We sell hobby electronics from our own web shop and want a small foldable quadcopter drone with a camera, for travellers who have never flown before.
Broken propellers and damage in the post cause most returns in this trade.

1. Volume is 60,000 a year. The cost aim is US$90 ex works with one battery, without the remote control.
2. Take-off mass is 245 g, battery and memory card included, so that it stays in the class under 250 g.
3. It hovers for 0.43 h (26 minutes) in still air on 35 W, with a tenth of the charge left for landing.
4. Folded, with its propellers on, it fits a carton tray of 210 x 95 x 65 mm.
5. A knock of 10 N at any rotor, from any side, breaks nothing; folding away is allowed.
6. The locked battery withstands a pull of 30 N, and the power button a push of 30 N.
7. The camera looks from straight down to 30 degrees above the horizon. The picture stays level while the craft banks 35 degrees, and shows no shake from the rotors.
8. It flies in dry weather from 0 to 40 °C.
9. It holds its place near the ground, indoors too, and outdoors returns to its start by satellite.
10. The owner unfolds it and changes the battery without tools, charges the battery by USB-C, takes out a microSD card, and replaces a broken propeller with one small tool.
11. The maker is a contract manufacturer of consumer goods. It has moulding, die casting, stamping, turning and milling, board assembly, painting, printing and packing. Its suppliers cover forgings, extrusions, powder metal, springs, rubber, carbon fibre, sheet metal, motors, cells and optics.

---

**What 245 grams must lift**

The craft weighs 2.4 N, so each of four rotors lifts 0.6 N in hover. I want 1.5 N at full power: 6 N in all, 2.5 times the weight. The energy follows from the hover: 35 W x 0.43 h / 0.9 = 16.7 Wh. Two 2,200 mAh pouch cells in series give 7.7 V x 2.2 Ah = 16.9 Wh, which is just enough, and weigh 70 g. The same energy at one cell's voltage would double the full-power current from 17 A to 34 A. At 10 A a blade, the battery connector would then need four blades a pole instead of two.

Propeller size decides the power. At 118 mm I estimate 6 mN m at 9,000 rpm, or 0.006 x 942 = 5.7 W a shaft and 23 W for four. For the same lift, power rises as diameter falls: 90 mm propellers would add at least 7 W and cut the hover to 0.36 h or less. So 118 mm stays.

The motors are open outrunners, 18 mm across, wound for 2,700 rpm/V. That is 3.5 mN m per ampere, so 4.2 A gives the 15 mN m I estimate for full power. Two 2 x 5 mm ball bearings carry each shaft.

Each rotor has two loose blades on shoulder screws, 5 mm from the shaft. A one-piece propeller has fewer pieces, but a loose blade swings away when it hits something, and the owner replaces just that blade with a 1.3 mm hexagon key.

**Two layers of arms in a 95 mm tray**

If all four arms folded at one height, they would lie side by side and the craft would be about 105 mm wide. I put the front arms high and the rear arms low. The front ones turn back 112 degrees about vertical pins. The rear ones turn 180 degrees about horizontal pins slanted across the body, and end upside down below the front ones. The rear pair folds first. Folded width is 85.5 mm over the motor cups. With the blades lying along the arms the length is 183 mm, and the height is 59 mm.

The folded rear blades hang about 0.4 mm above the floor, less 0.15 mm of end play, so the belly gets four feet to stand on.

**Hinges that pull themselves home**

A plain friction hinge would hold an arm anywhere, half open too. I use a pair of face cams under a coil spring: past mid-travel they drive the arm against a moulded stop. In front the spring gives 22 N at the stops and the ramps rise 1.9 mm over 70 degrees, so the holding torque is 22 x 1.9 / 1.22 = 34 N mm before friction. The motor's reaction is 15 N mm at most. At the rear, lift presses the arm on to its open stop.

A 10 N knock at a front motor, 67.5 mm from the pivot, bends the hinge with 675 N mm. The pin is 3 mm across with a 2 mm bore, a section modulus of 2.13 mm³, so a knock from above or below gives 317 MPa in bending. Hardened 420 stainless steel bears that. A knock from behind drives the arm on to its stop, at a lever of under 10 mm about the pin, with over 10 x 61 / 10 = 61 N; what that adds in the pin isn't in this sum. The bore is there for the leads: three 0.7 mm phase wires, and in front a 0.81 mm antenna lead. Four leads of the thicker size would fit in 1.96 mm.

Each craft has four cams and four anchors, 480,000 small steel pieces a year. Milling their helical ramps would not suit a US$90 drone, so they are metal injection moulded; afterwards only the anchors' bores are ground and the front anchors' screw holes tapped. The rear hinges sit in die-cast A380 cartridges screwed under the frame. Sockets in the frame itself would need two more slanted slides in the frame's mould.

**Shell, frame and arms**

Carbon tubes with machined joints would make stiff arms, but the cost aim and the volume both favour moulding. The arms are PA6-GF30 channels, open below, with 1.15 mm walls. Snap-on covers close them over the wires. The front arms carry legs with the antennas inside.

Middle frame, top shell and belly cover are PC-ABS, moulded in colour, so they need no paint. The frame carries everything: a battery tunnel in the tail, a deck over the nose for the gimbal, and side channels for the leads. Wide windows in its floor, tunnel roof and nose deck save mass. Draft is mostly 1 degree, and half a degree in the tunnel.

A 1 mm top shell, 1.1 mm tunnel sides and 0.8 mm boards throughout would bring the craft to 248 g. So the top shell is 0.85 mm thick, which saves 1.7 g; it fills through two gates hidden under the top strip. The tunnel's sides are 1 mm thick, which saves 0.3 g, and the drive and satellite boards 0.6 mm, which saves 1.0 g. The main board stays at 0.8 mm: at 0.6 mm it would bend (0.8 / 0.6)³ = 2.4 times as far under the power button.

**A picture without rotor shake**

Two gimbal axes would keep the horizon level, but a gust that yaws the craft would show. I take three bought direct-drive motors with hollow shafts for the leads. Roll reaches ±40 degrees; pitch runs from 110 down to 40 up. Even if the whole 21 g gimbal hung 10 mm off an axis, it would need 2.1 mN m of the motors' 3.

Rotors at 9,000 rpm shake at 150 Hz. Four silicone bulbs of an estimated 0.44 N/mm each let the gimbal bounce at √(1,760 / 0.021) / 2π = 46 Hz, well below that.

**Boards, heat and the battery's lock**

The drive board sits on bosses above the tunnel's roof and carries the battery plug. The satellite board sits ahead of it on rubber mounts, under plastic only. The main board is in the belly, where the card slot, a USB-C data socket and the power switch can be reached. A downward flow camera and range sensor hold position near the ground.

The processor gives off 2.2 W into a die-cast heat sink with about 20 cm² of surface below. At an assumed 30 W/m²K that is 36 K of rise, or 76 °C on a 40 °C day.

The power switch lies behind the board's rear screws, so two posts of the frame back the board beyond it against a hard push. The battery latch has a 6 mm hook that catches on the frame's edge. A 30 N pull shears it over 10.6 mm², at 2.8 MPa.

**Building and opening it**

Motors and hinges are built on the arms, the wires threaded and the covers closed; then the arms go on the frame. The drive board follows and its phases are soldered, then the satellite board, the gimbal from the bench, the main board and the heat sink. Every lead to the main board plugs in from below while the belly is open. Then come top shell, belly cover and blades. For service, four screws free the belly cover, and its ribbon is long enough for it to lie beside the craft. The battery is welded shut and replaced whole.

**Check against the brief**

- Volume and cost: not costed; the parts list must be priced at 60,000 a year. Moulded arms, coloured shells, powder-metal cams and separate rear hinge cartridges serve the aim.
- Mass, 245 g: not shown. My estimate has nothing to spare, and the pieces are still to be weighed; any excess must come off them. With copper, placed parts, leads, glue and card I estimate 248 - 1.7 - 0.3 - 1.0 = 245 g, thanks to the thinner top shell, tunnel sides and boards. That is 5 g inside the class.
- Hover, 0.43 h on 35 W: to be tested. The nominal charge covers 35 W by only 1%, so what the cells really give at 4.6 A must be measured first.
- Tray: met, at 183 x 85.5 x 59 mm.
- Knock of 10 N: to be tested. The front pins hold a knock from above or below by calculation; the open arm channels are not yet proven. They, the knock from behind and the rear pins need their sums before release. Some knocks simply fold the arm.
- Battery pull: to be tested, for the weld between case and cap, and because the latch's upright may press on the battery's circuit board: its 0.1 mm gap there must grow to over 0.2 mm, the hook's gap in the case, so that the case takes the pull. Button push: to be tested.
- Camera angles: met by the axes, 110 degrees down, 40 up and ±40 in roll, with limits in the flight software. It holds the nose's dip to 40 - 30 = 10 degrees while the camera looks 30 up, and the nose's rise to 110 - 90 = 20 degrees while it looks straight down, which costs some speed and braking. Where the wind or the flight home needs more tilt, it turns the camera to the horizon instead. Whether the nose's edge shows at the top of the picture at 30 degrees up is to be tested. Rotor shake: to be tested.
- 0 to 40 °C: to be tested. The processor's 76 °C assumes moving air; its temperature with the rotors at rest must be worked out.
- Holding position and returning: to be tested with the firmware.
- Owner's tasks: met. Arms and battery need no tool, the battery has its own USB-C socket, the card slot opens on the left, and one key fits all blade screws.

Three weak spots stay open. The gimbal has no guard, so a cardboard saddle in the tray must hold the camera still in the post; it isn't drawn yet, and the packed craft needs a drop test. The rear blades' small gap to the floor counts only on a flat surface; longer feet and front legs must widen it, within the tray's spare 65 - 59 = 6 mm. The blades keep a wall of about 0.85 mm almost to the trailing edge, because our moulder fills hardly less, and that costs some efficiency, which the hover test must settle.

design.py (build123d, millimetres) builds the pieces and their assembly, and ends with product, the parts list, where each made piece names the folder of its shop programs. Its other words: bodies: what moves as one, the first standing still; joins: how the copies of a body hold; joints: a tree, each at 0 in the pose drawn; after: joints that move first; holds_by: the pair that keeps a setting, or hand, or load; stops: copies that meet at the end of a range; followers: pushed along until they touch; springs: their two ends; cables: drawn only; order: each copy with the way it comes from, and how far; show: about six seconds of the product at work; comes_out: pulls right out; yearly: how many are made in a year; spec: the ratings, loads, sizes and flows of such a product; drives: what moves each axis; tools: tool points with their payload; balances: it walks, flies, swims or balances. Part 1 of 3:

FILE: design.py
import math
from bisect import bisect
from functools import cache

from build123d import *

# The nose points to -y. The craft's left side is +x; the right side is its mirror image.

WALL = 1.0  # shells
TOP_WALL = 0.85  # top shell
RIB = 1.2  # flanks, ribs and the camera's case
THIN = 0.9  # battery case, belly cover and legs
DRAFT = 1.0
SLIDE_DRAFT = 0.5
SEAM_GAP = 0.3

# Skin of the body: (y, value)
WIDTH = [(-81, 23.6), (-78, 24.2), (-70, 25.8), (-62, 26.9), (-54, 28.1), (-51, 29.6), (-48, 32.4), (-45, 33.7), (-36, 34.6), (-27, 34), (-24, 32.8),
         (-21, 30.6), (-18, 28), (-15, 26.2), (-12, 25.9), (0, 26.1), (15, 26.3), (30, 25.9), (42, 25.1), (54, 23.8)]  # half width at the seam
CROWN = [(-81, 48.6), (-78, 50.2), (-75, 51.4), (-70, 52.8), (-60, 54.4), (-45, 55.6), (-25, 56), (0, 55.7), (20, 54.9), (35, 53.7), (54, 50.8)]
LEAN = [(-81, 10), (-20, 10), (5, 12), (38, 12), (54, 8)]  # of the shell's sides, degrees
CROWN_R, ROLL_OFF, STATION = 120, 8, 3
NOSE_Y, NOSE_R, NOSE_LEAN, TAIL_Y = -78.7, 220, 8, 51.4
UPPER_DECK, LUG_TOP, LOWER_DECK, DECK = 44.3, 28, 23.5, 1.2  # top, top, underside, thickness
SEAM_BEND = (-15, 16)  # the seam falls from the upper deck to the lugs between these
LEDGE = UPPER_DECK - DECK

# Top shell
NOSE_PLANE = Plane((0, -58, 54.2)).rotated((6.5, 0, 0))
TROUGH = [(16.4, -19), (18.3, 13.5, 7), (0, 15.2, 80), (-18.3, 13.5, 7), (-16.4, -19)]  # on the nose plane
PANEL = [(0, -15.9, 50), (11.9, -14.6, 2.5), (13.5, 10, 3.5), (0, 10.8, 80), (-13.5, 10, 3.5), (-11.9, -14.6, 2.5)]
TROUGH_DEPTH, TROUGH_RUN, TROUGH_LEAN, PANEL_RISE, PANEL_LEAN = 0.9, (-44, -73), 20, 0.25, 35
SCOOP = [(0, 34, 50), (13.5, 36, 2), (13.5, 50), (-13.5, 50), (-13.5, 36, 2)]
SCOOP_DEPTH, SCOOP_RUN = 0.6, (35, 47)
STRIP = [(2.4, -22, 2.2), (2.5, 8, 100), (1.9, 27, 1.8), (-1.9, 27, 1.8), (-2.5, 8, 100), (-2.4, -22, 2.2)]
STRIP_SEAT = Plane((0, 0, 53.9)).rotated((-1.9, 0, 0))
NAIL_SLOT = (19, 0.6)
LUG = [(23.5, 17.4), (35, 22.3, 0.8), (33.4, 38.7, 0.8), (23.5, 41.9)]
EAR, EAR_SCREW, EAR_SEAT = 2, (27.5, 35.4), 1.2
NOSE_SCREW = (20.5, -59)

# Screws
TAP_D, PILOT, CLEAR, TAP_HEAD, TAP_HEAD_H, BOSS, SPOT = 1.4, 1.1, 1.6, 2.7, 1.16, 3.2, 3.1  # screws for plastics
TAP_LUG, TAP_SHORT, TAP_LONG, PILOT_DEPTH = 4, 4.5, 8, 4.3
M_D, M_PITCH, M_LENGTH, M_CLEAR, M_HEAD, M_HEAD_H = 1.6, 0.35, 3, 1.8, 3.2, 1.3  # ISO 7045 M1.6
WAFER_LENGTH, WAFER_HEAD, WAFER_HEAD_H = 2, 4.5, 0.6  # M1.6 with a wafer head

# Middle frame
BULKHEAD_Y = -18.5
CHEEK = [(-85, 40.5), (-71, 40.5, 6), (-47, LOWER_DECK, 10), (-30, LOWER_DECK), (-30, 15), (-85, 15)]  # y, z
TUNNEL_W, TUNNEL_H, TUNNEL_R, TUNNEL_SIDE = 37.8, 19, 1.5, 1.0  # at its mouth
TUNNEL_Z, ROOF = LOWER_DECK + WALL + TUNNEL_H / 2, LOWER_DECK + 2 * WALL + TUNNEL_H
FLOOR_WINDOWS = [(0, -2.5, 26, 27), (0, 26, 22, 24)]  # x, y, width, length
ROOF_WINDOWS = [(0, -14, 20, 6.5), (0, 0, 31, 16), (0, 20, 31, 18), (0, 43.5, 18, 22), (0, 47, 31, 20)]
DECK_WINDOWS = [(0, -59, 19, 21), (0, -59, 33, 8), (0, -33, 18, 21)]
GIMBAL_SLOT = (18.6, -33, 2.6, 7)  # passes the gimbal's plugs, 2 x 0.75, end on
CHANNEL_X = 20.8  # of the leads beside the tunnel
ANTENNA_SLOT, LINK_SLOT, PHASE_SLOT = (-12.4, 2.4, 4.6), (21, 1.8, 12.4), (48, 1.4, 3.2)  # y, width, length; they pass a U.FL plug, the link's plug and three bare wires
LOCATORS, LOCATOR, LOCATOR_RISE = (-66, 13, 47.5), (1.6, 1.2), 1.5
LUG_POCKET = [(26.6, 20.2, 0.5), (33.4, 23.2, 0.5), (33.1, 26.5, 0.5), (26.6, 28.5, 0.5)]
HINGE_PAD = (25.3, 35.3, 6, 11.6)  # in the side channel, over the rear hinge
POCKET_END = (26.9, -14)  # where the front arm's pocket runs out through the flank
HUB_RELIEF = (4.25, 1.6)  # half width and depth under the lug

# Fold hinges. Ramps, ears and journals are packed with silicone grease, which the plastics bear.
CAM_D, CAM_BASE, CAM_BORE, CAM_CREST, CAM_PLAY = 6.2, 2, 3.15, 4, 0.1
CAM_LIFT, CAM_RAMP = {"front": 1.9, "rear": 1.7}, {"front": 70, "rear": 102}  # the crests meet at mid-travel; at each stop 18 and 16 degrees of ramp are still in hand
CAM_TRACK, CAM_TRACK_GAP = 2.35, 0.2  # the rear cams' two lobes run on a track each, so that a ramp can be longer than a quarter turn
EAR_R, EAR_WIDTHS = 3.7, (1.8, 1.3)  # unequal, so that a cam goes in one way only
JOURNAL_D, JOURNAL_L, ANCHOR_SEAT, SEAT_BOND = 6.4, 1.3, 2, 0.16  # epoxy fills the rear anchor's moulded seat; its ear takes the torque
SPRING_OD, SPRING_WIRE, SPRING_COILS, SPRING_FITTED, SPRING_FREE = 6, 0.9, 3, 7.6, 8.9  # 22 N at the stops, 46 N on the crests
SOCKET_FLOOR, SOCKET_OD, PIN_HOLE = {"front": 1, "rear": 0.9}, 9.4, 3.1
PIN_D, PIN_BORE, PIN_HEAD, PIN_HEAD_H, PIN_GRIP, PIN_GROOVE, PIN_GROOVE_W, PIN_TIP, PIN_CHAMFER = 3, 2, 4.8, 0.5, 18, 2.7, 0.5, 0.6, 0.15
PIN_PRESS, PIN_MOUTHS = 0.01, (2.8, 2.4)  # in the anchor's ground bore; the wire way is countersunk at head and tip
RING_OD, RING_T, RING_MOUTH = 4.2, 0.4, 2.3  # crescent ring 5103-12
SHIM_OD, SHIM_ID, SHIM_T, ARM_GAP = 8.6, 6.6, 0.2, 0.3  # the spring takes up the end play
ANCHOR_FLANGE, ANCHOR_T = [(3.3, -2.4, 2), (3.3, 2.4, 2), (0, 6.7, 2), (-3.6, 6.7, 2), (-5.3, 2, 2), (-5.3, -2, 2), (-3.6, -6.7, 2), (0, -6.7, 2)], 1
ANCHOR_D, ANCHOR_SLEEVE, ANCHOR_SCREWS, ANCHOR_PLAY = 4.8, 2.8, [(-1.7, 4.9), (-1.7, -4.9)], 0.08  # the screws' heads seat on the sleeves
ANCHOR_PAD = [(21.4, -41.8, 1), (31.8, -41.8, 1), (33.3, -36, 3), (32.9, -29.8, 3), (30.7, -25.6, 3), (27, -22.5, 1), (21.4, -22.5, 1)]  # doubles the deck over the front arm
HOUSING_D, HOUSING_RIB = 8.7, 0.95  # the rear hinges are die-cast cartridges
HOUSING_STOCK, HOUSING_CORE_DRAFT = 0.25, 2.5  # their bore is cast small and milled to size
WING = [(-8, ARM_GAP), (4, ARM_GAP), (4.9, 3.7), (7.8, 5.7), (7.7, 8.6), (5.6, 11), (1.9, 11.6), (1.8, 13.7), (-1.8, 13.7), (-1.9, 8.2), (-7.9, 4.6)]  # across and along the hinge
WING_T, WING_PAD, WING_SCREWS, WING_PEGS, WING_BOSS, PEG_D = 1.5, 0.3, [(-6.4, 1.9), (6.2, 7)], [(-4.6, 4.7), (4.6, 9.5)], 3.6, 1.2

# Arms. Their own x runs from the pivot along the beam; z is the height above the floor.
FRONT_ROTOR, REAR_ROTOR = (90, -61.5, 53), (85, 61.5, 31)  # middle of the bell's top; the folded rear blades stay above the feet
FRONT_PIVOT, FRONT_SWEEP, FRONT_FOLD = (29, -32.5), -20, 112
REAR_PIVOT, REAR_SWEEP, REAR_FOLD = (30, 32.5), 29, 180
REAR_AXIS, REAR_AXIS_Z, REAR_ROOT, REAR_FACE = -30, 18.5, 4.1, 5
ARM_W, ARM_WALL, ARM_RIM, BEVEL = 9.8, 1.15, 0.8, (1.3, 1.9)
COVER_T, COVER_PLAY = 0.8, 0.04  # wire covers under the arms
CLIPS, CLIP_L, CLIP_T, CLIP_H, CLIP_NOSE, CLIP_BARB, CLIP_PLAY = {"front": (14, 42), "rear": (17, 38)}, 2.6, 0.6, 3.2, 0.8, 0.35, 0.08  # the covers' hooks
HUB_R, FRONT_BEAM = 5, -2.9
FRONT_STEP, REAR_STEP = ((11, -7.8), (18.8, 2)), ((15.4, -4.9), (8.2, 4.9))
FRONT_END, REAR_END = ((55, -7.8), (59.2, 2)), ((51.8, -4.9), (51.8, 4.9))
FRONT_TOP, REAR_TOP = ((8, 45.5), (60, 46.3)), ((8, 25), (53, 24.3))  # x, z
FRONT_UNDER = [(7, 25, 15), (24, 35.3, 30), (54, 40.2, 20)]  # x, z, radius
REAR_UNDER = [(10, 2 * REAR_AXIS_Z - LOWER_DECK, 15), (49, 18.2, 20)]
FOLD_PAD = (20, 23.5)  # where the folded front arm meets the frame, along the arm
CUP_OD, CUP_RIM, CUP_FLOOR, CUP_SKIRT = 19.4, -7.5, 1.2, -12.8  # heights from the bell's top
WIRE_WINDOW = [(-11, -0.2), (-6.2, -0.2), (-6.2, 3.4), (-11, 3.4)]
LEG_AT, LEG_TOP, LEG_FOOT, LEG_SOLE = (5.7, -60), (7, 6.4, 2), (4.6, 4.2, 1.25), 2
ANTENNA = (2, 0.6, 32)

BELL_D, BELL_T, BELL_RIM, BELL_HUB, BELL_CHAMFER = 18, 2, 1, 3, 0.3
WINDOW_R, WINDOW_SPAN, WINDOW_FILLET = (3.3, 7.1), (24, 80), 1.1
BLADE_PITCH_R = 5
RING_ID, RING_BOTTOM = 16.9, -7
MAGNETS, MAGNET_T, MAGNET_H, MAGNET_ARC = 14, 1.2, 3.6, 15
CAGE_D, CAGE_TOOTH, CAGE_PLAY = 16.74, 2, 0.4  # the cage spaces the magnets: its diameter, length of its teeth, degrees of play
TEETH, STATOR_D, STATOR_YOKE, STATOR_H, STATOR_TOP, TOOTH_W, SHOE_T, SHOE_ARC = 12, 14, 8.2, 3, -3.4, 1.1, 0.5, 23
COIL_R, COIL_W, COIL_END = (4.3, 6.3), (2, 2.9), 0.9
SHAFT_D, SHAFT_L, SHAFT_CHAMFER, JOURNAL_FIT, PRESS = 2, 10, 0.2, -0.005, 0.02  # g5, sliding in the MR52 bearings; s6 in the bell
BEARING_OD, BEARING_SEAT, BEARING_W, BEARING_RINGS, BEARING_TOPS = 5, 4.995, 2.5, (3, 4.1), (-2.6, -6.2)
SEAT_LEAD, BORE_LEAD = 0.25, 0.15  # chamfers at the mouths of the bearing seats and of the bell's bore
BASE_BOTTOM, BASE_FLANGE, BASE_TUBE, BASE_SHOULDER, BASE_BORE = -10.2, 2.2, 6.6, 7.6, 4.3
FOOT_R, LOBE_R, LOBE_WAIST, LOBE_BLEND = 5.5, 1.7, 4, 5  # three M1.6 holes on an 11 circle
COLLAR_D, COLLAR_H = 3.6, 1.2
BOND = 0.04

# Blades: x from the screw, trailing edge, leading edge, pitch, thickness, height of the mid chord
BLADE = [(2, -2.3, 2.3, 0, 1.4, 0.85), (5, -4.4, 4.4, 9, 1.35, 1.45), (10, -6.1, 6.3, 16, 1.2, 2.3), (16, -7, 7.2, 19, 1.1, 2.8), (23, -7.4, 7.4, 18, 1, 2.9),
         (31, -6.9, 6.8, 15, 0.95, 3), (40, -5.8, 5.6, 13, 0.9, 3), (48, -4.4, 3.9, 11, 0.85, 3), (55, -3.1, 2.3, 10, 0.85, 3)]
BLADE_WALL, BLADE_EDGE = 0.85, 0.3  # the least wall that fills holds until just before the trailing edge
# The section: share of the chord behind the round nose, thickness there at the tip, share of what a thicker section adds
BLADE_FORM = [(0, 0, 0), (0.025, 0.62, 0.4), (0.13, BLADE_WALL, 0.9), (0.33, BLADE_WALL, 1), (0.58, BLADE_WALL, 0.7), (0.8, BLADE_WALL, 0.25), (0.945, 0.75, 0.05), (1, BLADE_EDGE, 0)]
BLADE_CAMBER, BLADE_TIP, BLADE_RAKE, BLADE_STEP = 0.04, 53.3, 14, 2
BLADE_SWING = (125, 133.5)  # back and forward, until it meets the other blade's hub or screw
BLADE_HUB, BLADE_HUB_H, BLADE_BORE, BLADE_PLAY = 6.4, 1.8, 2.8, 0.15
SHOULDER_D, BLADE_SCREW_HEAD, BLADE_SCREW_HEAD_H, BLADE_SCREW_L, BLADE_SCREW_KEY = 2.6, 4.4, 0.8, 2, (1.3, 1.2)
BLADE_SCREW_RELIEF = 1.2  # lets the shoulder seat

# Gimbal
GIMBAL_AT = (0, -59, 23.5)  # the three axes meet here
YAW_RANGE, ROLL_RANGE, PITCH_RANGE = (-30, 30), (-40, 40), (-110, 40)
G_FLANGE, G_FLANGE_T, G_BELL, G_GAP, G_HEIGHT, G_HOLES_R, G_SHAFT, G_BORE, G_TUBE = 12, 1.6, 11.4, 0.3, 5.8, 4.2, 3, 2.4, 4.6
G_STOP_R, G_STOP_D, G_STOP_TOP, G_STOP_MARGIN = 6.5, 1, 3.6, 6.5
G_DOWEL_R, G_DOWEL_D, G_DOWEL_H = 4, 1, 0.8  # on the bell: it clocks the magnet to the link and takes the torque
LINK_OD, LINK_CUP, LINK_T, LINK_PAD, LINK_WAIST, LINK_HOLE, LINK_LEAD = 13.8, 3, 1.4, 1.25, 8, 4, 4
CUP_STOCK, CUP_LEAD = 0.35, 0.3  # the cups are cast small and milled to size
BUSH_BORE, BUSH_FLANGE, BUSH_FLANGE_T = G_BORE, 5, 0.9
PLATE_SEAT = M_LENGTH - G_FLANGE_T  # the screws end flush with the motor's foot
ROLL_REACH, PITCH_REACH = 21, 13.2  # from the middle to the roll and pitch motors' feet
CAMERA_X, CAMERA_H, CAMERA_R, CAMERA_FRONT, CAMERA_BACK = (-11.3, 9.3), 16.6, 3, 7.5, 6.5
HOOD_D, HOOD_Y, LENS_D, GLASS_D, GLASS_T = 13, -12.5, 10, 11, 0.5
CAMERA_SCREWS, CAMERA_LUG = [(-8.4, 5), (-8.4, -5)], (1.2, 1, 1.6)
SENSOR, SENSOR_Y, HOLDER, HOLDER_H = 11.5, 3, 10.5, 5
DAMPER_NECK, DAMPER_BEAD, DAMPER_BEAD_H, DAMPER_BALL, DAMPER_GAP, DAMPER_WALL = 5.4, 6.6, 0.9, 7.6, 3, 0.5
DAMPER_DROP, DAMPER_ROUND = 0.3, 0.8  # in 30 Shore A each gives 0.44 N/mm: the 21 g gimbal bounces at 46 Hz, a third of the rotors' hover speed
MOUNT_NECK, MOUNT_BEAD, MOUNT_BALL, MOUNT_BORE = 2.8, 4.2, 5, 1.4  # the satellite board's firm rubber mounts
FLOAT_Z = UPPER_DECK + DAMPER_GAP  # underside of what rides on dampers
GIMBAL_DAMPERS = [(x, GIMBAL_AT[1] + y) for x in (13.5, -13.5) for y in (-9, 9)]
PLATE = [(19, -14.2, 3.6), (15, 0, 8), (19, 14.2, 3.6), (0, 9.5, 14), (-19, 14.2, 3.6), (-15, 0, 8), (-19, -14.2, 3.6), (0, -9.5, 14)]

# Boards, with their outlines as they lie in the craft
BOARD_T, MAIN_T, PACK_T = 0.6, 0.8, 1.0  # the main board takes the power button's push
GNSS_OUTLINE, GNSS_MOUNTS = [(16, -44, 3), (16, -20, 3), (-16, -20, 3), (-16, -44, 3)], [(x, y) for x in (12.5, -12.5) for y in (-40.5, -23.5)]
PATCH, PATCH_Y, PATCH_FEED = (18, 18, 2), -32, 1.5
DRIVE_Z, DRIVE_HOLES = 47, [(x, y) for x in (13.5, -13.5) for y in (-11.5, 33)]
DRIVE_OUTLINE = [(17, -15, 2), (17, 37, 2), (11, 44.3, 2), (-11, 44.3, 2), (-17, 37, 2), (-17, -15, 2)]
PHASE_X, PHASE_Y, PHASE_PITCH = 15, {"front": -2, "rear": 24}, 4.2
PLUG_W, PLUG_H, PLUG_Y, PLUG_BLADES, PLUG_PITCH, PLUG_BLADE = 15, 3.4, (38.5, 44.3), 6, 2.5, (0.4, 4.2, 2)
MAIN_Z, MAIN_HOLES, MAIN_POSTS = 19, [(x, y) for x in (15.5, -15.5) for y in (-8.5, 12.5)], [(13, 27.5), (-13, 27.5)]
MAIN_OUTLINE = [(12, -16.5, 1), (12, -11.8, 1), (19.7, -11.8, 1), (19.7, -5.6, 0.6), (21.7, -5.6, 0.6), (21.7, 10.4, 0.6), (19.7, 10.4, 0.6), (19.7, 29.5, 1), (11, 29.5, 1), (11, 37, 1),
                (-11, 37, 1), (-11, 29.5, 1), (-19.7, 29.5, 1), (-19.7, -11.8, 1), (-12, -11.8, 1), (-12, -16.5, 1)]
# Every lead plugs into the main board's underside, which lies open until the belly cover goes on
ANTENNA_SOCKET, LINK_SOCKETS, GNSS_SOCKET, FLOW_SOCKET = (16.8, -2), ((14.6, 11.3), (17.4, LINK_SLOT[0])), (0, -25.5), (0, 33.8)
RIBBON_SOCKETS = {"satellite": (-8.2, -13.6), "yaw": (-2.6, -12.9), "camera": (1.4, -12.9), "roll": (5.4, -12.9), "pitch": (9.4, -12.9)}
SOC, SOC_AT, PAD_T, PAD_R = (11, 11, 1.2), (0, 2), 1, 0.5  # the pad is squeezed by a quarter
SINK, SINK_T, SINK_GAP, SINK_FINS, SINK_PITCH, SINK_FIN, SINK_BOSS = (35.4, 25.4), 1.1, 1.95, 9, 2.9, (1.3, 3.5), 4.2
SINK_ROWS, SINK_CROSS = 4, 2.4  # each fin is broken by cross slots
SINK_NOTCH, SINK_BAY = (12.6, -11.2), (13.6, -7.6, 0)  # from the processor's middle: they leave the gimbal's and the antennas' sockets free
SWITCH, SWITCH_AT, SWITCH_KNOB, SWITCH_TRAVEL = (4, 3, 1.5), (0, 19.8), 1.8, 0.3
BUTTON_D, BUTTON_FLANGE, BUTTON_STEM, BUTTON_SEAT, BUTTON_GAP = 7, 9, 2.2, 11.5, 0.2
BUTTON_TRAVEL = BUTTON_GAP + SWITCH_TRAVEL
LAMPS, LAMP_Y, LAMP_D, LAMP_HOLE = (-4.5, -1.5, 1.5, 4.5), 26.3, 1.6, 1.9  # the light guide is bonded by its bar
FLOW_Y, FLOW_BOARD, FLOW_Z, FLOW_SCREW_X, FLOW_EYES, FLOW_EYE_D, FLOW_GLASS = 33, (22, 9, 0.8), 14.6, 8.8, (-3, 3), 4.4, (13, 7, 0.5)

# Belly cover
BELLY_Z, BELLY_R = 9.5, 3.5
BELLY_TOP = [(22.2, -19.6, 4), (22.2, TAIL_Y, 2.5), (-22.2, TAIL_Y, 2.5), (-22.2, -19.6, 4)]
BELLY_BOTTOM = [(21, -14.6, 6), (21, 49.5, 5), (-21, 49.5, 5), (-21, -14.6, 6)]
BELLY_SCREWS, BELLY_TUBE, BELLY_JOINT = [(16, -14.8), (-16, -14.8), (6.5, 41), (-6.5, 41)], 5.2, 19.5
FEET, FOOT_TOP, FOOT_SOLE = [(15, 42.5), (15, -5.5)], (6, 9, 2.8), (4, 5.5, 1.8)  # folded, the craft stands on these four
VENT_W, VENT_TOP, VENT_ROWS = 1.5, 15.3, ((-20, -9), (-7, 13))
CABLE_NOTCH, CARD_SLOT, CARD_END = (22, 6.3), (2.4, 16.6), 22.7  # microSD card, 11 wide, in a push-push socket
WING_NOTCH = (37.2, 18.8, 3.5)  # y, length, depth
USB_Y, USB_WINDOW = 20, (12.8, 7, 2)  # passes a USB-C plug's grip, 12.35 x 6.5

# Battery
CAP = [(51.7, 24.1, 51.1, 23.5), (54.7, 23.4, 50.2, 23.6), (57.4, 22.3, 48.5, 23.8), (59.7, 20.7, 46.1, 24.1), (61.1, 18.6, 43.3, 24.6), (61.7, 16.8, 40.9, 25.2)]  # y, half width, top, bottom
CAP_ROOM = [(51, 22.7, 49.7, 24.6), (54.5, 22.2, 49, 24.7), (57.2, 21.2, 47.3, 24.9), (59.2, 19.6, 44.9, 25.1), (60.6, 17.3, 41.5, 25.8)]
CASE_PLAY, CASE_NOSE = 0.2, -18.2
CASE_REAR = CAP[0][0] + THIN
CELL, CELL_R, THERMISTOR = (34, 64, 7), 2, (6, 3.6, 0.5)  # the case leaves the cells a tenth of their thickness to swell
PACK_Y, PACK_PEGS, PACK_PADS, PACK_PAD_D = 53.4, [(18.9, 31), (-18.9, 31)], [(9.8, 45.6), (-9.8, 45.6)], 2.2  # the board is trapped between case and cap
PACK_OUTLINE = [(20.8, 28.4, 1), (20.8, 35, 3), (19.1, 45.2, 3), (14.8, 47.6, 2), (-14.8, 47.6, 2), (-19.1, 45.2, 3), (-20.8, 35, 3), (-20.8, 28.4, 1)]  # x, z
CELL_TABS = [(13, 31.5), (-13, 31.5), (-13, 38.5), (13, 38.5)]  # minus, the link between the cells, plus
THERMISTOR_PADS = [(-9, 35.6), (-9, 39.4)]  # a pair each
GRIPS, GRIP_Z, GRIP_W, GRIP_RISE = (54.4, 57), (27, 33), 1.1, 0.8  # finger ribs low on the cap's flanks
USB_Z, USB_SHELL, USB_MOUTH, USB_H = 38, (8.94, 3.26), (8.34, 2.56), 7  # USB-C receptacle
LATCH, LATCH_W = [(47.2, 25.6), (60, 25.6), (60, 26.7), (47.2, 26.7)], 10  # y, z
HOOK, HOOK_W = [(47.2, 26), (47.2, 24.75), (49, 23.7), (49.4, 23.7), (49.4, 26)], 6
THUMB, THUMB_W = [(52.7, 26), (52.7, 23.6), (54.2, 23.6), (55, 21.8, 0.6), (60, 21.8, 0.8), (60, 26)], 8  # 2 proud of the cap, and clear of the belly for a fingertip
THUMB_CORE, GUIDE_T, GUIDE_TOP = (57.4, 24.25, 3.2, 2.7, 0.4), 1.4, 33.7  # the guide runs between the board's back and two ribs of the cap
LATCH_TRAVEL, LATCH_PLAY, LATCH_TOP = 1.5, 0.1, LATCH[-1][1]
LATCH_SPRING_Y, LATCH_PEG = 57.9, (2.2, 1.5)
LATCH_OD, LATCH_WIRE, LATCH_COILS, LATCH_FITTED, LATCH_FREE = 3.4, 0.4, 5, 5.5, 7.9  # 4 N at rest, 5.3 N as the hook lets go
RETURN_OD, RETURN_WIRE, RETURN_COILS, RETURN_FITTED, RETURN_FREE = 3, 0.3, 5, 5, 7.5  # spring of the power button


def tan(degrees):
    return math.tan(math.radians(degrees))


def polar(radius, degrees):
    return radius * math.cos(math.radians(degrees)), radius * math.sin(math.radians(degrees))


def both(*points):
    """The points and their mirror images on the other side."""
    return [(side * x, y) for x, y in points for side in (1, -1)]


def along(table, at, column=1):
    """A table's value on a smooth curve that never overshoots its rows."""
    xs, ys = [row[0] for row in table], [row[column] for row in table]
    rates = [(ys[k + 1] - ys[k]) / (xs[k + 1] - xs[k]) for k in range(len(xs) - 1)]
    slopes = [rates[0], *(2 * p * q / (p + q) if p * q > 0 else 0 for p, q in zip(rates, rates[1:])), rates[-1]]
    k = min(max(bisect(xs, at) - 1, 0), len(xs) - 2)
    h = xs[k + 1] - xs[k]
    t = (at - xs[k]) / h
    return (1 + 2 * t) * (1 - t) ** 2 * ys[k] + t * (1 - t) ** 2 * h * slopes[k] + t * t * (3 - 2 * t) * ys[k + 1] + t * t * (t - 1) * h * slopes[k + 1]


def corner(before, at, after, radius):
    """Start, middle and end of the arc that rounds a corner."""
    u, v = (before - at).normalized(), (after - at).normalized()
    half = math.radians(u.get_angle(v)) / 2
    reach = radius / math.tan(half)
    return at + u * reach, at + (u + v).normalized() * (radius / math.sin(half) - radius), at + v * reach


def outline(points, plane=Plane.XY, inset=0.0):
    """A closed outline through corners (x, y) or (x, y, radius), moved inward by inset."""
    if sum(a[0] * b[1] - a[1] * b[0] for a, b in zip(points, [*points[1:], points[0]])) < 0:
        points = points[::-1]
    given, moved, radii = [Vector(p[0], p[1]) for p in points], [], []
    for k, point in enumerate(points):
        u, v = (given[k] - given[k - 1]).normalized(), (given[(k + 1) % len(given)] - given[k]).normalized()
        moved.append(given[k] + Vector(-u.Y - v.Y, u.X + v.X) * (inset / (1 + u.dot(v))))
        radii.append(max(point[2] - math.copysign(1, u.cross(v).Z) * inset, 0.2) if len(point) > 2 else 0)
    turns = [corner(moved[k - 1], at, moved[(k + 1) % len(moved)], radii[k]) if radii[k] else (at,) for k, at in enumerate(moved)]
    with BuildSketch(plane) as sketch:
        with BuildLine():
            for last, turn in zip([turns[-1], *turns], turns):
                Line(last[-1], turn[0])
                if len(turn) > 1:
                    ThreePointArc(*turn)
        make_face()
    return sketch.sketch


def oblong(x, y, width, length, radius=0):
    return [(x + i * width / 2, y + j * length / 2, radius)[: 3 if radius else 2] for i, j in ((1, -1), (1, 1), (-1, 1), (-1, -1))]


def prism(points, start, end, draft=0.0, inset=0.0, plane=Plane.XY):
    """An outline drawn from one height to another; it narrows by the draft on its way."""
    with BuildPart() as part:
        if draft:
            loft([outline(points, plane.offset(start), inset), outline(points, plane.offset(end), inset + abs(end - start) * tan(draft))], ruled=True)
        else:
            extrude(outline(points, plane.offset(start), inset), end - start, dir=plane.z_dir)
    return part.part


def posts(places, diameter, start, end, draft=0.0, plane=Plane.XY):
    """Round bosses or holes from one height to another; they narrow by the draft on their way."""
    tip = diameter / 2 - abs(end - start) * tan(draft)
    with BuildPart() as part:
        with BuildSketch(Plane.XZ):
            Polygon((0, start), (diameter / 2, start), (tip, end), (0, end), align=None)
        revolve(axis=Axis.Z)
    return [plane.location * Pos(x, y) * part.part.solid() for x, y in places]


def turned(profile):
    """A round piece from its half section (r, z)."""
    with BuildPart() as part:
        revolve(outline(profile, Plane.XZ), Axis.Z)
    return part.part


def sector(inner, outer, start, end, plane=Plane.XY, radius=0):
    with BuildSketch(plane) as sketch:
        with BuildLine():
            for r in (inner, outer):
                CenterArc((0, 0), r, start, end - start)
            for angle in (start, end):
                Line(polar(inner, angle), polar(outer, angle))
        make_face()
        if radius:
            fillet(sketch.vertices(), radius)
    return sketch.sketch


def mirrored(shape, plane=Plane.XZ):
    with BuildPart() as part:
        add(shape)
        mirror(about=plane, mode=Mode.REPLACE)
    return part.part


def pair(shape):
    """A feature of the left side and its mirror image."""
    return [shape, mirrored(shape, Plane.YZ)]


def sided(origin, x_dir, z_dir, side):
    """A place on the left (side 1) or its counterpart on the right (side -1)."""
    return Plane(*(Vector(side * v[0], v[1], v[2]) for v in (origin, x_dir, z_dir))).location


AFT = Plane((0, 0, 0), (-1, 0, 0), (0, 1, 0))  # sections across the body, drawn toward the tail


# ---------------------------------------------------------------- skin


def seam(y):
    """Height of the joint between top shell and frame."""
    t = min(max((y - SEAM_BEND[0]) / (SEAM_BEND[1] - SEAM_BEND[0]), 0), 1)
    return UPPER_DECK + (LUG_TOP - UPPER_DECK) * t * t * (3 - 2 * t)


def below_seam(rise=0.0):
    (front, rear), far = SEAM_BEND, 130
    third = (rear - front) / 3
    with BuildPart() as part:
        with BuildSketch(Plane.YZ.offset(-far)):
            with BuildLine():
                high, low = UPPER_DECK + rise, LUG_TOP + rise
                Bezier((front, high), (front + third, high), (rear - third, low), (rear, low))
                Polyline((rear, low), (far, low), (far, -far), (-far, -far), (-far, high), (front, high))
            make_face()
        extrude(amount=2 * far, dir=(1, 0, 0))
    return part.part


def section(y, half, top, base, lean, roll, foot=None):
    """Across the body: leaning sides that roll over into a crowned top."""
    crown = lambda x: (x, top - x * x / (2 * CROWN_R))
    side = lambda z: (half - tan(lean) * (z - base), z)
    edge = crown(side(top)[0])[1]
    x = side(edge)[0]
    knee = edge - min(roll, 0.75 * (edge - base))
    low = [side(base - 3)] if foot is None else [(half - 0.3, foot), side(base)]
    poles = [*low, side((base - 3 + knee) / 2), side(knee), (x, edge), crown(x - roll), crown((x - roll) / 2)]
    poles = [*poles, (0, top), *((-px, pz) for px, pz in reversed(poles))]
    with BuildSketch(Plane.XZ.offset(-y)) as sketch:
        with BuildLine():
            BSpline(poles, [0, 0, 0, *range(len(poles) - 2), *[len(poles) - 3] * 3], 3)
            Line(poles[-1], poles[0])
        make_face()
    return sketch.sketch


def steepness(table, y):
    """How much wider a wall lies across the body where its outline slants."""
    return math.hypot(1, (along(table, y + 1) - along(table, y - 1)) / 2)


STATIONS = range(WIDTH[0][0], WIDTH[-1][0] + 1, STATION)


@cache
def skin(wall=0.0):
    """The body above the seam; with a wall, the room inside it."""
    with BuildPart() as part:
        loft([section(y, along(WIDTH, y) - wall * steepness(WIDTH, y), along(CROWN, y) - wall * steepness(CROWN, y), seam(y), along(LEAN, y), ROLL_OFF - 1.5 * wall)
              for y in STATIONS])
    return part.part


def sunk(shape, depth, run):
    """The skin lowered by depth at the first y, running out at the second."""
    angle = math.degrees(math.atan(depth / (run[1] - run[0])))
    return shape.rotate(Axis((0, run[1], along(CROWN, run[1])), (1, 0, 0)), angle)


def nose(height, draft, inset=0.0):
    """All that lies behind the bowed front edge, from the seam up or down."""
    return posts([(0, NOSE_Y + NOSE_R)], 2 * (NOSE_R - inset + abs(height) * tan(draft)), UPPER_DECK - height, UPPER_DECK + height, draft)[0]


def flank(top_inset=0.0, bottom_inset=0.0):
    """The frame's outline from its lower deck to the seam, drafted downward."""
    faces = []
    for z, inset in ((LOWER_DECK - 1, bottom_inset), (UPPER_DECK + 1, top_inset)):
        half = [(along(WIDTH, y) + ((z - seam(y)) * tan(DRAFT) - inset) * steepness(WIDTH, y), y) for y in STATIONS]
        with BuildSketch(Plane.XY.offset(z)) as sketch:
            with BuildLine():
                add(Edge.make_spline([Vector(p) for p in half], parameters=list(STATIONS)))
                mirror(about=Plane.YZ)
                for x, y in (half[0], half[-1]):
                    Line((x, y), (-x, y))
            make_face()
        faces.append(sketch.sketch)
    with BuildPart() as part:
        loft(faces, ruled=True)
    return part.part


def slab(front, rear, bottom=0, top=70):
    return prism(oblong(0, (front + rear) / 2, 100, rear - front), bottom, top)


# ---------------------------------------------------------------- hinges


def arm_place(end, side=1):
    pivot, sweep = (FRONT_PIVOT, FRONT_SWEEP) if end == "front" else (REAR_PIVOT, REAR_SWEEP)
    return sided((*pivot, 0), (*polar(1, sweep), 0), (0, 0, 1), side)


def hinge_place(end, side=1):
    """On the face that anchors the fixed cam, with z into the spring's socket. In front the arm has the socket, at the rear the frame."""
    if end == "front":
        return sided((*FRONT_PIVOT, LEDGE), (1, 0, 0), (0, 0, -1), side)
    inward = Vector(*polar(-1, REAR_AXIS))
    return sided(tuple(Vector(*REAR_PIVOT, REAR_AXIS_Z) + inward * REAR_FACE), (0, 0, 1), tuple(inward), side)


def half_fold(end):
    return (FRONT_FOLD if end == "front" else REAR_FOLD) / 2


def cam_travel(end):
    """How far the sliding cam rises from either stop to mid-travel."""
    return CAM_LIFT[end] * (half_fold(end) - CAM_CREST) / CAM_RAMP[end]


def hinge_stack(end):
    """Along the hinge: the sliding cam's back, the socket's floor, the pin's head and the ring."""
    cam = JOURNAL_L + 2 * CAM_LIFT[end] - cam_travel(end) + CAM_BASE
    head = cam + SPRING_FITTED + SOCKET_FLOOR[end]
    return cam, cam + SPRING_FITTED, head, head - PIN_GRIP


def cam_clock(end, side=1):
    """Of the sliding cam with the arm open. The front anchor's crests lie along y, the rear anchor's along x."""
    return side * ((90 if end == "front" else 0) + half_fold(end))


def ears(start, end, play=0.0, draft=0.0):
    """A cam's two ears, on the line of its crests; with play, their keyways."""
    return [prism(oblong(way * (EAR_R - 0.8), 0, 1.6, width, 0.3), start, end, draft, -play / 2) for way, width in zip((1, -1), EAR_WIDTHS)]


def keyway_end(end):
    return hinge_stack(end)[0] + cam_travel(end) + 0.3


def keyways(end, draft):
    """They keep their play at the closed end, whatever the draft."""
    depth = keyway_end(end)
    return [Rot(0, 0, cam_clock(end)) * way for way in ears(0, depth, 2 * (CAM_PLAY + depth * (tan(draft) - tan(SLIDE_DRAFT))), draft)]


def socket(end, draft=SLIDE_DRAFT):
    """Its mouth runs on the anchor's journal and its floor on the pin."""
    _, floor, head, _ = hinge_stack(end)
    return posts([(0, 0)], JOURNAL_D + CAM_PLAY, 0, floor, draft) + posts([(0, 0)], PIN_HOLE, floor, head + 0.2)


def valley(end, inner, outer, middle):
    """Two helical ramps and the flat between them; z = 0 is that flat."""
    lift, ramp, steps = CAM_LIFT[end], CAM_RAMP[end], 8
    flat, top = (90 if end == "front" else 180) - CAM_CREST / 2 - ramp, lift + 1
    with BuildPart() as part:
        for way in (1, -1):
            loft([outline([(inner, lift * k / steps), (outer, lift * k / steps), (outer, top), (inner, top)], Plane.XZ.rotated((0, 0, middle + way * (flat + ramp * k / steps))))
                  for k in range(steps + 1)])
        extrude(sector(inner, outer, middle - flat, middle + flat), top, dir=(0, 0, 1))
    return part.part


def cam_face(end, base, bore):
    """Two lobes on a round base, their crests on the x axis."""
    tracks = [(1, CAM_D, 90), (1, CAM_D, 270)] if end == "front" else [(1, CAM_TRACK + CAM_TRACK_GAP / 2, 0), (CAM_TRACK - CAM_TRACK_GAP / 2, CAM_D, 180)]
    with BuildPart() as cam:
        add(tube(CAM_D, bore, base + CAM_LIFT[end]))
        for track in tracks:
            add(Pos(0, 0, base) * valley(end, *track), mode=Mode.SUBTRACT)
    return cam.part


def hinge_cam(end):
    """The sliding cam; z = 0 is its back."""
    with BuildPart() as cam:
        add(cam_face(end, CAM_BASE, CAM_BORE))
        add(ears(0, CAM_BASE - 0.1))
    return cam.part


def make_front_cam():
    return hinge_cam("front")


def make_rear_cam():
    return hinge_cam("rear")


def anchor_mount(play=0.0):
    """The front anchor's flange, barrel and sleeves; with play, their seat in the deck."""
    top = LEDGE - UPPER_DECK - DECK
    return [prism(ANCHOR_FLANGE, 0, -ANCHOR_T, inset=-play), *posts([(0, 0)], ANCHOR_D + 2 * play, -ANCHOR_T, hinge_stack("front")[3]), *posts(ANCHOR_SCREWS, ANCHOR_SLEEVE + 2 * play, -ANCHOR_T, top)]


def front_anchor_blank(bore):
    """The front hinge's fixed cam. It holds the pin, carries the ring and is screwed to the deck."""
    with BuildPart() as anchor:
        add(Rot(0, 0, 90) * cam_face("front", JOURNAL_L, bore))
        add([*anchor_mount(), *posts([(0, 0)], JOURNAL_D, 0, JOURNAL_L - 0.1)])
        Hole(bore / 2, PIN_GRIP)
    return anchor.part


def make_front_anchor():
    with BuildPart() as anchor:
        add(front_anchor_blank(PIN_D))
        with Locations(*ANCHOR_SCREWS):
            Hole(M_D / 2, PIN_GRIP)
    return anchor.part


def rear_anchor_blank(bore):
    """The rear hinge's cam on the arm's side. It is bonded into the arm, where the spring keeps it on its seat; the pin is pressed into it."""
    with BuildPart() as anchor:
        add(cam_face("rear", JOURNAL_L, bore))
        add([*posts([(0, 0)], JOURNAL_D, -ANCHOR_SEAT, JOURNAL_L - 0.1), ears(-ANCHOR_SEAT, -0.1)[0]])
        Hole(bore / 2, PIN_GRIP)
    return anchor.part


def make_rear_anchor():
    return rear_anchor_blank(PIN_D)


def anchor_seat():
    """In the rear arm's root."""
    with BuildPart() as seat:
        add([*posts([(0, 0)], JOURNAL_D + SEAT_BOND, -ANCHOR_SEAT, ARM_GAP), ears(-ANCHOR_SEAT, ARM_GAP, SEAT_BOND)[0]])
        add(posts([(0, 0)], PIN_HOLE, hinge_stack("rear")[3] - 0.2, 0))
    return seat.part


def make_hinge_pin():
    """Hollow, for the motor wires. z = 0 is the underside of its head."""
    r, bore, groove, end = (PIN_D + PIN_PRESS) / 2, PIN_BORE / 2, PIN_GROOVE / 2, -PIN_GRIP - PIN_GROOVE_W - PIN_TIP
    upper, lower = (mouth / 2 for mouth in PIN_MOUTHS)
    with BuildPart() as pin:
        revolve(outline([(bore, PIN_HEAD_H + bore - upper), (upper, PIN_HEAD_H), (PIN_HEAD / 2, PIN_HEAD_H), (PIN_HEAD / 2, 0), (r, 0), (r, PIN_GROOVE_W - RING_T - PIN_GRIP),
                         (groove, PIN_GROOVE_W - RING_T - PIN_GRIP), (groove, -PIN_GRIP - RING_T), (r, -PIN_GRIP - RING_T), (r, end + PIN_CHAMFER), (r - PIN_CHAMFER, end),
                         (lower, end), (bore, end + lower - bore)], Plane.XZ), Axis.Z)
    return pin.part


def tube(outer, inner, height):
    with BuildPart() as part:
        with BuildSketch():
            Circle(outer / 2)
            Circle(inner / 2, mode=Mode.SUBTRACT)
        extrude(amount=height)
    return part.part


def make_hinge_spring():
    return tube(SPRING_OD, SPRING_OD - 2 * SPRING_WIRE, SPRING_FITTED)


def make_hinge_shim():
    return tube(SHIM_OD, SHIM_ID, SHIM_T)


def make_hinge_ring():
    with BuildPart() as ring:
        with BuildSketch():
            Circle(RING_OD / 2)
            Circle(PIN_GROOVE / 2, mode=Mode.SUBTRACT)
            Rectangle(RING_OD, RING_MOUTH, align=(Align.MIN, Align.CENTER), mode=Mode.SUBTRACT)
        extrude(amount=RING_T)
    return ring.part


# ---------------------------------------------------------------- arms


def motor_on_arm(end):
    """The middle of the bell's top in the arm's own coordinates."""
    return (arm_place(end).inverse() * Pos(FRONT_ROTOR if end == "front" else REAR_ROTOR)).position


def across_hinge(s, u):
    """A point of the rear arm's root: s along the hinge, u across it."""
    return tuple(Vector(s, u).rotate(Axis.Z, REAR_AXIS - REAR_SWEEP))[:2]


def arm_plan(end):
    half, tip = ARM_W / 2, motor_on_arm(end).X - 4
    if end == "front":
        near, far = FRONT_BEAM - half, FRONT_BEAM + half
        return [(tip, near), (tip, far), (HUB_R + 2, far, 2), (2, HUB_R, HUB_R - 0.5), (-HUB_R, HUB_R, HUB_R - 0.1), (-HUB_R, -3.5, HUB_R - 0.1), (2, near, 3)]
    slant = math.radians(REAR_SWEEP - REAR_AXIS)
    meets = (half - REAR_ROOT * math.cos(slant)) / math.sin(slant)
    face = -REAR_FACE - 0.25
    return [(tip, -half), (tip, half), across_hinge(-meets, REAR_ROOT), across_hinge(face, REAR_ROOT), across_hinge(face, -REAR_ROOT), (*across_hinge(meets, -REAR_ROOT), 2)]


def under_arm(end, rise=0.0):
    """All that lies below the arm's underside."""
    line = [(x, z + rise, r) for x, z, r in (FRONT_UNDER if end == "front" else REAR_UNDER)]
    return prism([(-40, line[0][1]), *line, (110, line[-1][1]), (110, -40), (-40, -40)], -40, 40, plane=Plane.XZ)


def beyond(line, x, inset):
    """The plan on one side of a step that crosses the beam, as far as x."""
    (x0, y0), (x1, y1) = line
    rate = (x1 - x0) / (y1 - y0)
    shift = math.copysign(inset * math.hypot(1, rate), x0 - x)
    return [(x0 + rate * (y - y0) + shift, y) for y in (-12, 12)] + [(x, 12), (x, -12)]


@cache
def beam(end, wall=0.0):
    """The arm's beam and root; with a wall, the room inside them."""
    front = end == "front"
    bottom, middle = (FRONT_UNDER[0][1], FRONT_BEAM) if front else (REAR_UNDER[0][1], 0)
    (x0, z0), (x1, z1) = FRONT_TOP if front else REAR_TOP
    flat, eave = ARM_W / 2 - 0.3 - BEVEL[0] - 0.5 * wall, 1.5
    eaves, ridge = (flat + eave * BEVEL[0], z0 - wall - eave * BEVEL[1]), (flat, z0 - wall)
    roof = [(middle + way * y, z) for way, (y, z) in ((1, eaves), (1, ridge), (-1, ridge), (-1, eaves), (-1, (ARM_W, z0 + 9)), (1, (ARM_W, z0 + 9)))]
    with BuildPart() as part:
        add(prism(arm_plan(end), bottom - 1, z1 + 1, DRAFT, wall - tan(DRAFT)))
        extrude(outline(roof, Plane.YZ.offset(x0)), 70, dir=(x1 - x0, 0, z1 - z0), mode=Mode.SUBTRACT)
        add(prism(beyond(FRONT_STEP if front else REAR_STEP, -20, wall), (LEDGE - ARM_GAP if front else LOWER_DECK) - wall, 60), mode=Mode.SUBTRACT)
        add(prism(beyond(FRONT_END if front else REAR_END, 90, wall), motor_on_arm(end).Z + CUP_RIM - wall, 60), mode=Mode.SUBTRACT)
    return part.part


def cup(end, grow=0.0):
    x, y, z = motor_on_arm(end)
    return posts([(x, y)], CUP_OD + 2 * grow, z + CUP_SKIRT - 1, z + CUP_RIM + grow, DRAFT)[0]


def rebate(end, play=0.0):
    """The wire cover's seat in the arm's underside."""
    bottom = (FRONT_UNDER if end == "front" else REAR_UNDER)[0][1]
    with BuildPart() as part:
        add(prism(arm_plan(end), bottom - 1, 50, DRAFT, ARM_RIM + play - tan(DRAFT)))
        add(under_arm(end, COVER_T), mode=Mode.INTERSECT)
        add(cup(end, 0.1 + play), mode=Mode.SUBTRACT)
    return part.part


def leg_plane():
    x, y, _ = motor_on_arm("front")
    return Plane(Vector(x, y) + polar(*LEG_AT), (*polar(1, LEG_AT[1]), 0))


def leg(top, bottom, wall=0.0):
    with BuildPart() as part:
        loft([outline(oblong(0, 0, *size), leg_plane().offset(z), wall) for size, z in ((LEG_FOOT, bottom), (LEG_TOP, top))], ruled=True)
    return part.part


def wire_window(end):
    x, y, z = motor_on_arm(end)
    return prism([(x + u, y + v) for u, v in WIRE_WINDOW], z + CUP_SKIRT - 1, z + BASE_BOTTOM + 1.4, DRAFT)


def clip_places(end):
    """On the inner faces of the beam's walls, at the height of the ledges that the cover's hooks catch; y points outward."""
    line, middle = (FRONT_UNDER, FRONT_BEAM) if end == "front" else (REAR_UNDER, 0)
    places = []
    for x in CLIPS[end]:
        (x0, z0, _), (x1, z1, _) = next(run for run in zip(line, line[1:]) if x < run[1][0])
        z = z0 + (z1 - z0) * (x - x0) / (x1 - x0) + COVER_T + CLIP_H
        half = ARM_W / 2 - ARM_WALL - (z - line[0][1]) * tan(DRAFT)
        places += [Pos(x, middle + way * half, z) * Rot(0, 0, 90 - 90 * way) for way in (1, -1)]
    return places


def clip_windows(end, reach=2):
    """Through the walls; in the rear arm they run parallel to the hinge. A pin pushed in frees the hook."""
    skew, half = 0 if end == "front" else -1 / tan(REAR_SWEEP - REAR_AXIS), CLIP_L / 2 + 0.4
    plan = [(way * half + skew * y, y) for way, y in ((-1, -0.3), (1, -0.3), (1, reach), (-1, reach))]
    return [place * prism(plan, 0, CLIP_NOSE + 0.2) for place in clip_places(end)]


def clip_notches(end):
    """In the cover's edge, under each barb."""
    return [place * prism(oblong(0, 1 - CLIP_PLAY, CLIP_L, 2), -CLIP_H - 3, CLIP_PLAY) for place in clip_places(end)]


def arm(end):
    x, y, z = motor_on_arm(end)
    hinge, (_, _, head, ring) = arm_place(end).inverse() * hinge_place(end), hinge_stack(end)
    with BuildPart() as room:
        add(beam(end, ARM_WALL))
        add(cup(end, 0.2), mode=Mode.SUBTRACT)
        if end == "front":
            add(posts([(0, 0)], SOCKET_OD, LEDGE - head, LEDGE, -DRAFT), mode=Mode.SUBTRACT)
        else:
            add(hinge * prism([(-8, ring - 8 * tan(-SLIDE_DRAFT)), (8, ring - 8 * tan(SLIDE_DRAFT)), (8, 2), (-8, 2)], -6, 6, plane=Plane.XZ), mode=Mode.SUBTRACT)
    with BuildPart() as part:
        add(beam(end))
        add(cup(end))
        add(under_arm(end), mode=Mode.SUBTRACT)
        add([room.part, rebate(end)], mode=Mode.SUBTRACT)
        add(posts([(x, y)], CUP_OD - 2 * WALL, z + CUP_RIM + 1, z + BASE_BOTTOM, DRAFT), mode=Mode.SUBTRACT)
        add(posts([(x, y)], CUP_OD - 2 * WALL, z + CUP_SKIRT - 1, z + BASE_BOTTOM - CUP_FLOOR), mode=Mode.SUBTRACT)
        add([wire_window(end), *clip_windows(end)], mode=Mode.SUBTRACT)
        with Locations((x, y, z)), PolarLocations(FOOT_R, 3):
            Cylinder(M_CLEAR / 2, -2 * CUP_SKIRT, mode=Mode.SUBTRACT)
        if end == "front":
            add(leg(z + BASE_BOTTOM - CUP_FLOOR / 2, 0))
            fillet(part.edges().group_by(Axis.Z)[0], 0.8)
            add(leg(z + BASE_BOTTOM + 0.5, LEG_SOLE, THIN), mode=Mode.SUBTRACT)
            add([hinge * room for room in socket(end) + keyways(end, SLIDE_DRAFT)], mode=Mode.SUBTRACT)
        else:
            add(hinge * prism(oblong(0, 0, 16, 9), 0, 2), mode=Mode.SUBTRACT)
            add(hinge * anchor_seat(), mode=Mode.SUBTRACT)
    return part.part

def arm_cover(end):
    face, back, foot = -CLIP_PLAY, -CLIP_PLAY - CLIP_T, -CLIP_H - 2
    hook = [(back, foot), (face, foot), (face, CLIP_PLAY), (CLIP_BARB, CLIP_PLAY), (CLIP_BARB, CLIP_PLAY + 0.1), (face, CLIP_NOSE), (back, CLIP_NOSE)]
    with BuildPart() as part:
        add(rebate(end, COVER_PLAY))
        add(clip_notches(end), mode=Mode.SUBTRACT)
        add([place * prism(hook, -CLIP_L / 2, CLIP_L / 2, plane=Plane.YZ) for place in clip_places(end)])
        add(under_arm(end), mode=Mode.SUBTRACT)
    return part.part


@cache
def make_front_arm_left():
    return arm("front")


@cache
def make_rear_arm_left():
    return arm("rear")


def make_front_arm_right():
    return mirrored(make_front_arm_left())


def make_rear_arm_right():
    return mirrored(make_rear_arm_left())


def make_front_cover_left():
    return arm_cover("front")


def make_rear_cover_left():
    return arm_cover("rear")


def make_front_cover_right():
    return mirrored(arm_cover("front"))


def make_rear_cover_right():
    return mirrored(arm_cover("rear"))


def antenna_place(side=1):
    """Against the leg's inner wall."""
    lean = math.degrees(math.atan((LEG_TOP[1] - LEG_FOOT[1]) / 2 / (FRONT_ROTOR[2] + BASE_BOTTOM + 0.5 - LEG_SOLE)))
    x, y, _ = leg_plane().origin
    return Pos(x, side * y, LEG_SOLE) * Rot(0, 0, side * LEG_AT[1]) * Pos(0, LEG_FOOT[1] / 2 - THIN) * Rot(-lean, 0, 0) * Pos(0, -ANTENNA[1] / 2)


def make_antenna():
    with BuildPart() as strip:
        Box(*ANTENNA, align=(Align.CENTER, Align.CENTER, Align.MIN))
    return strip.part


# ---------------------------------------------------------------- body


def on_nose(points, draft, inset=0.0):
    """A drafted plug through the nose's skin; its outline holds on the nose plane."""
    return prism(points, -5, 2, draft, inset - 5 * tan(draft), NOSE_PLANE)


def above(plug, surface):
    with BuildPart() as part:
        add(plug)
        add(surface, mode=Mode.SUBTRACT)
    return part.part


def make_top_shell():
    inside = skin(TOP_WALL)
    with BuildPart() as pad:
        add(above(on_nose(TROUGH, -TROUGH_LEAN, -1.3), sunk(inside, TROUGH_DEPTH, TROUGH_RUN)))
        add(on_nose(PANEL, PANEL_LEAN, 1.3), mode=Mode.SUBTRACT)
    with BuildPart() as room:
        add(inside)
        add(nose(24, NOSE_LEAN, TOP_WALL), mode=Mode.INTERSECT)
        add(pad.part, mode=Mode.SUBTRACT)
        add(above(prism(SCOOP, 45, 60, inset=-TOP_WALL), sunk(inside, SCOOP_DEPTH, SCOOP_RUN)), mode=Mode.SUBTRACT)
        add(prism(STRIP, -TOP_WALL, 5, -3 * DRAFT, -TOP_WALL, STRIP_SEAT), mode=Mode.SUBTRACT)
        add(posts(both(NOSE_SCREW), BOSS, UPPER_DECK - 1, 60, -DRAFT), mode=Mode.SUBTRACT)
    with BuildPart() as panel:
        add(Pos(0, 0, PANEL_RISE) * skin())
        add(on_nose(PANEL, PANEL_LEAN), mode=Mode.INTERSECT)
    with BuildPart() as shell:
        add(skin())
        add(nose(24, NOSE_LEAN), mode=Mode.INTERSECT)
        add(above(on_nose(TROUGH, -TROUGH_LEAN), sunk(skin(), TROUGH_DEPTH, TROUGH_RUN)), mode=Mode.SUBTRACT)
        add(panel.part)
        add(above(prism(SCOOP, 45, 60), sunk(skin(), SCOOP_DEPTH, SCOOP_RUN)), mode=Mode.SUBTRACT)
        add(prism(STRIP, 0, 5, plane=STRIP_SEAT), mode=Mode.SUBTRACT)
        add(pair(prism(LUG, LUG_TOP - 0.5, LUG_TOP + EAR, 5 * DRAFT, -0.5 * tan(5 * DRAFT))))
        add(room.part, mode=Mode.SUBTRACT)
        add(below_seam(), mode=Mode.SUBTRACT)
        add(slab(TAIL_Y, 70), mode=Mode.SUBTRACT)
        add(prism(oblong(0, TAIL_Y, NAIL_SLOT[0], 2 * NAIL_SLOT[1], 0.4), 47, 55), mode=Mode.SUBTRACT)
        add(posts(both(EAR_SCREW), CLEAR, LUG_TOP - 1, LUG_TOP + EAR), mode=Mode.SUBTRACT)
        add(posts(both(EAR_SCREW), SPOT, LUG_TOP + EAR_SEAT, LUG_TOP + EAR + 0.1), mode=Mode.SUBTRACT)
        add(posts(both(NOSE_SCREW), PILOT, UPPER_DECK - 1, UPPER_DECK + PILOT_DEPTH), mode=Mode.SUBTRACT)
    return shell.part


def make_top_strip():
    with BuildPart() as strip:
        add(prism(STRIP, 0, 5, inset=0.05, plane=STRIP_SEAT))
        add(skin(), mode=Mode.INTERSECT)
    return strip.part


def tunnel(front, rear, inset=0.0):
    """The battery's way: it narrows toward the nose."""
    return prism(oblong(0, TUNNEL_Z, TUNNEL_W, TUNNEL_H, TUNNEL_R), rear, front, SLIDE_DRAFT, inset + (TAIL_Y - rear) * tan(SLIDE_DRAFT), AFT)


def hub_pocket():
    """Plan of the front arm's room under the shoulder. Its front wall is the open arm's stop."""
    face = FRONT_BEAM - ARM_W / 2 + (LEDGE - FRONT_UNDER[0][1]) * tan(DRAFT)
    stop = [tuple((arm_place("front") * Pos(x, face)).position)[:2] for x in (-3.4, 15)]
    wall = FRONT_PIVOT[0] - HUB_R - 0.6
    return [(*stop[0], 1.5), stop[1], (stop[1][0], POCKET_END[1]), POCKET_END, (wall, -27, 4)]


def hub_relief():
    """Room for the rear arm's root to turn over, under the lug."""
    half, depth = HUB_RELIEF
    return arm_place("rear") * prism([across_hinge(s, u) for s, u in oblong(2, 0, 2 * (REAR_FACE + ARM_GAP + 2), 2 * half)], LOWER_DECK - 1, LOWER_DECK + depth)


WING_TOP = LOWER_DECK - WING_PAD - REAR_AXIS_Z


def wing_slab():
    """The wing's thickness, which falls off with the draft."""
    return prism(oblong(WING_TOP - WING_T / 2, 0, WING_T, 30), ARM_GAP, hinge_stack("rear")[2], DRAFT)


def housing_blank():
    """The rear hinge's barrel, with a wing that is screwed up against the deck; x is up."""
    _, floor, head, _ = hinge_stack("rear")
    with BuildPart() as housing:
        add(prism(WING, 0, 2 * WING_TOP, plane=Plane.YZ))
        add(wing_slab(), mode=Mode.INTERSECT)
        add(posts([(0, 0)], HOUSING_D, ARM_GAP, head, DRAFT))
        add(prism(oblong(0, 0, EAR_WIDTHS[0], 2 * EAR_R, 0.3), ARM_GAP, keyway_end("rear") + HOUSING_RIB, DRAFT, -2 * CAM_PLAY - HOUSING_RIB))
        add(posts([(0, 0)], JOURNAL_D + CAM_PLAY - 2 * HOUSING_STOCK, 0, floor - HOUSING_STOCK, HOUSING_CORE_DRAFT) + keyways("rear", DRAFT), mode=Mode.SUBTRACT)
    return housing.part


def make_hinge_housing_left():
    with BuildPart() as housing:
        add(housing_blank())
        add(socket("rear", 0), mode=Mode.SUBTRACT)
        for places, d in ((WING_SCREWS, CLEAR), (WING_PEGS, PEG_D + 0.1)):
            add(posts(places, d, WING_TOP - WING_T - 0.1, WING_TOP + 0.1, plane=Plane.YZ), mode=Mode.SUBTRACT)
    return housing.part


def make_hinge_housing_right():
    return mirrored(make_hinge_housing_left())


def under_wing(places):
    """Points of the left wing, in the craft's plan."""
    return [tuple((hinge_place("rear") * Pos(0, y, z)).position)[:2] for y, z in places]


def wing_seat():
    """A pad under the deck that follows the wing's draft, with two pegs."""
    with BuildPart() as seat:
        add(prism(WING, WING_TOP - WING_T / 2, WING_TOP + WING_PAD + 0.1, plane=Plane.YZ))
        add(wing_slab(), mode=Mode.SUBTRACT)
        add(posts(WING_PEGS, PEG_D, WING_TOP + 0.1, WING_TOP - 0.9, plane=Plane.YZ))
    return hinge_place("rear") * seat.part


def tunnel_plan():
    front = BULKHEAD_Y - WALL / 2
    halves = [(TUNNEL_W / 2 + TUNNEL_SIDE - (TAIL_Y - y) * tan(SLIDE_DRAFT), y) for y in (front, TAIL_Y + 3)]
    return [*halves, *((-x, y) for x, y in reversed(halves))]
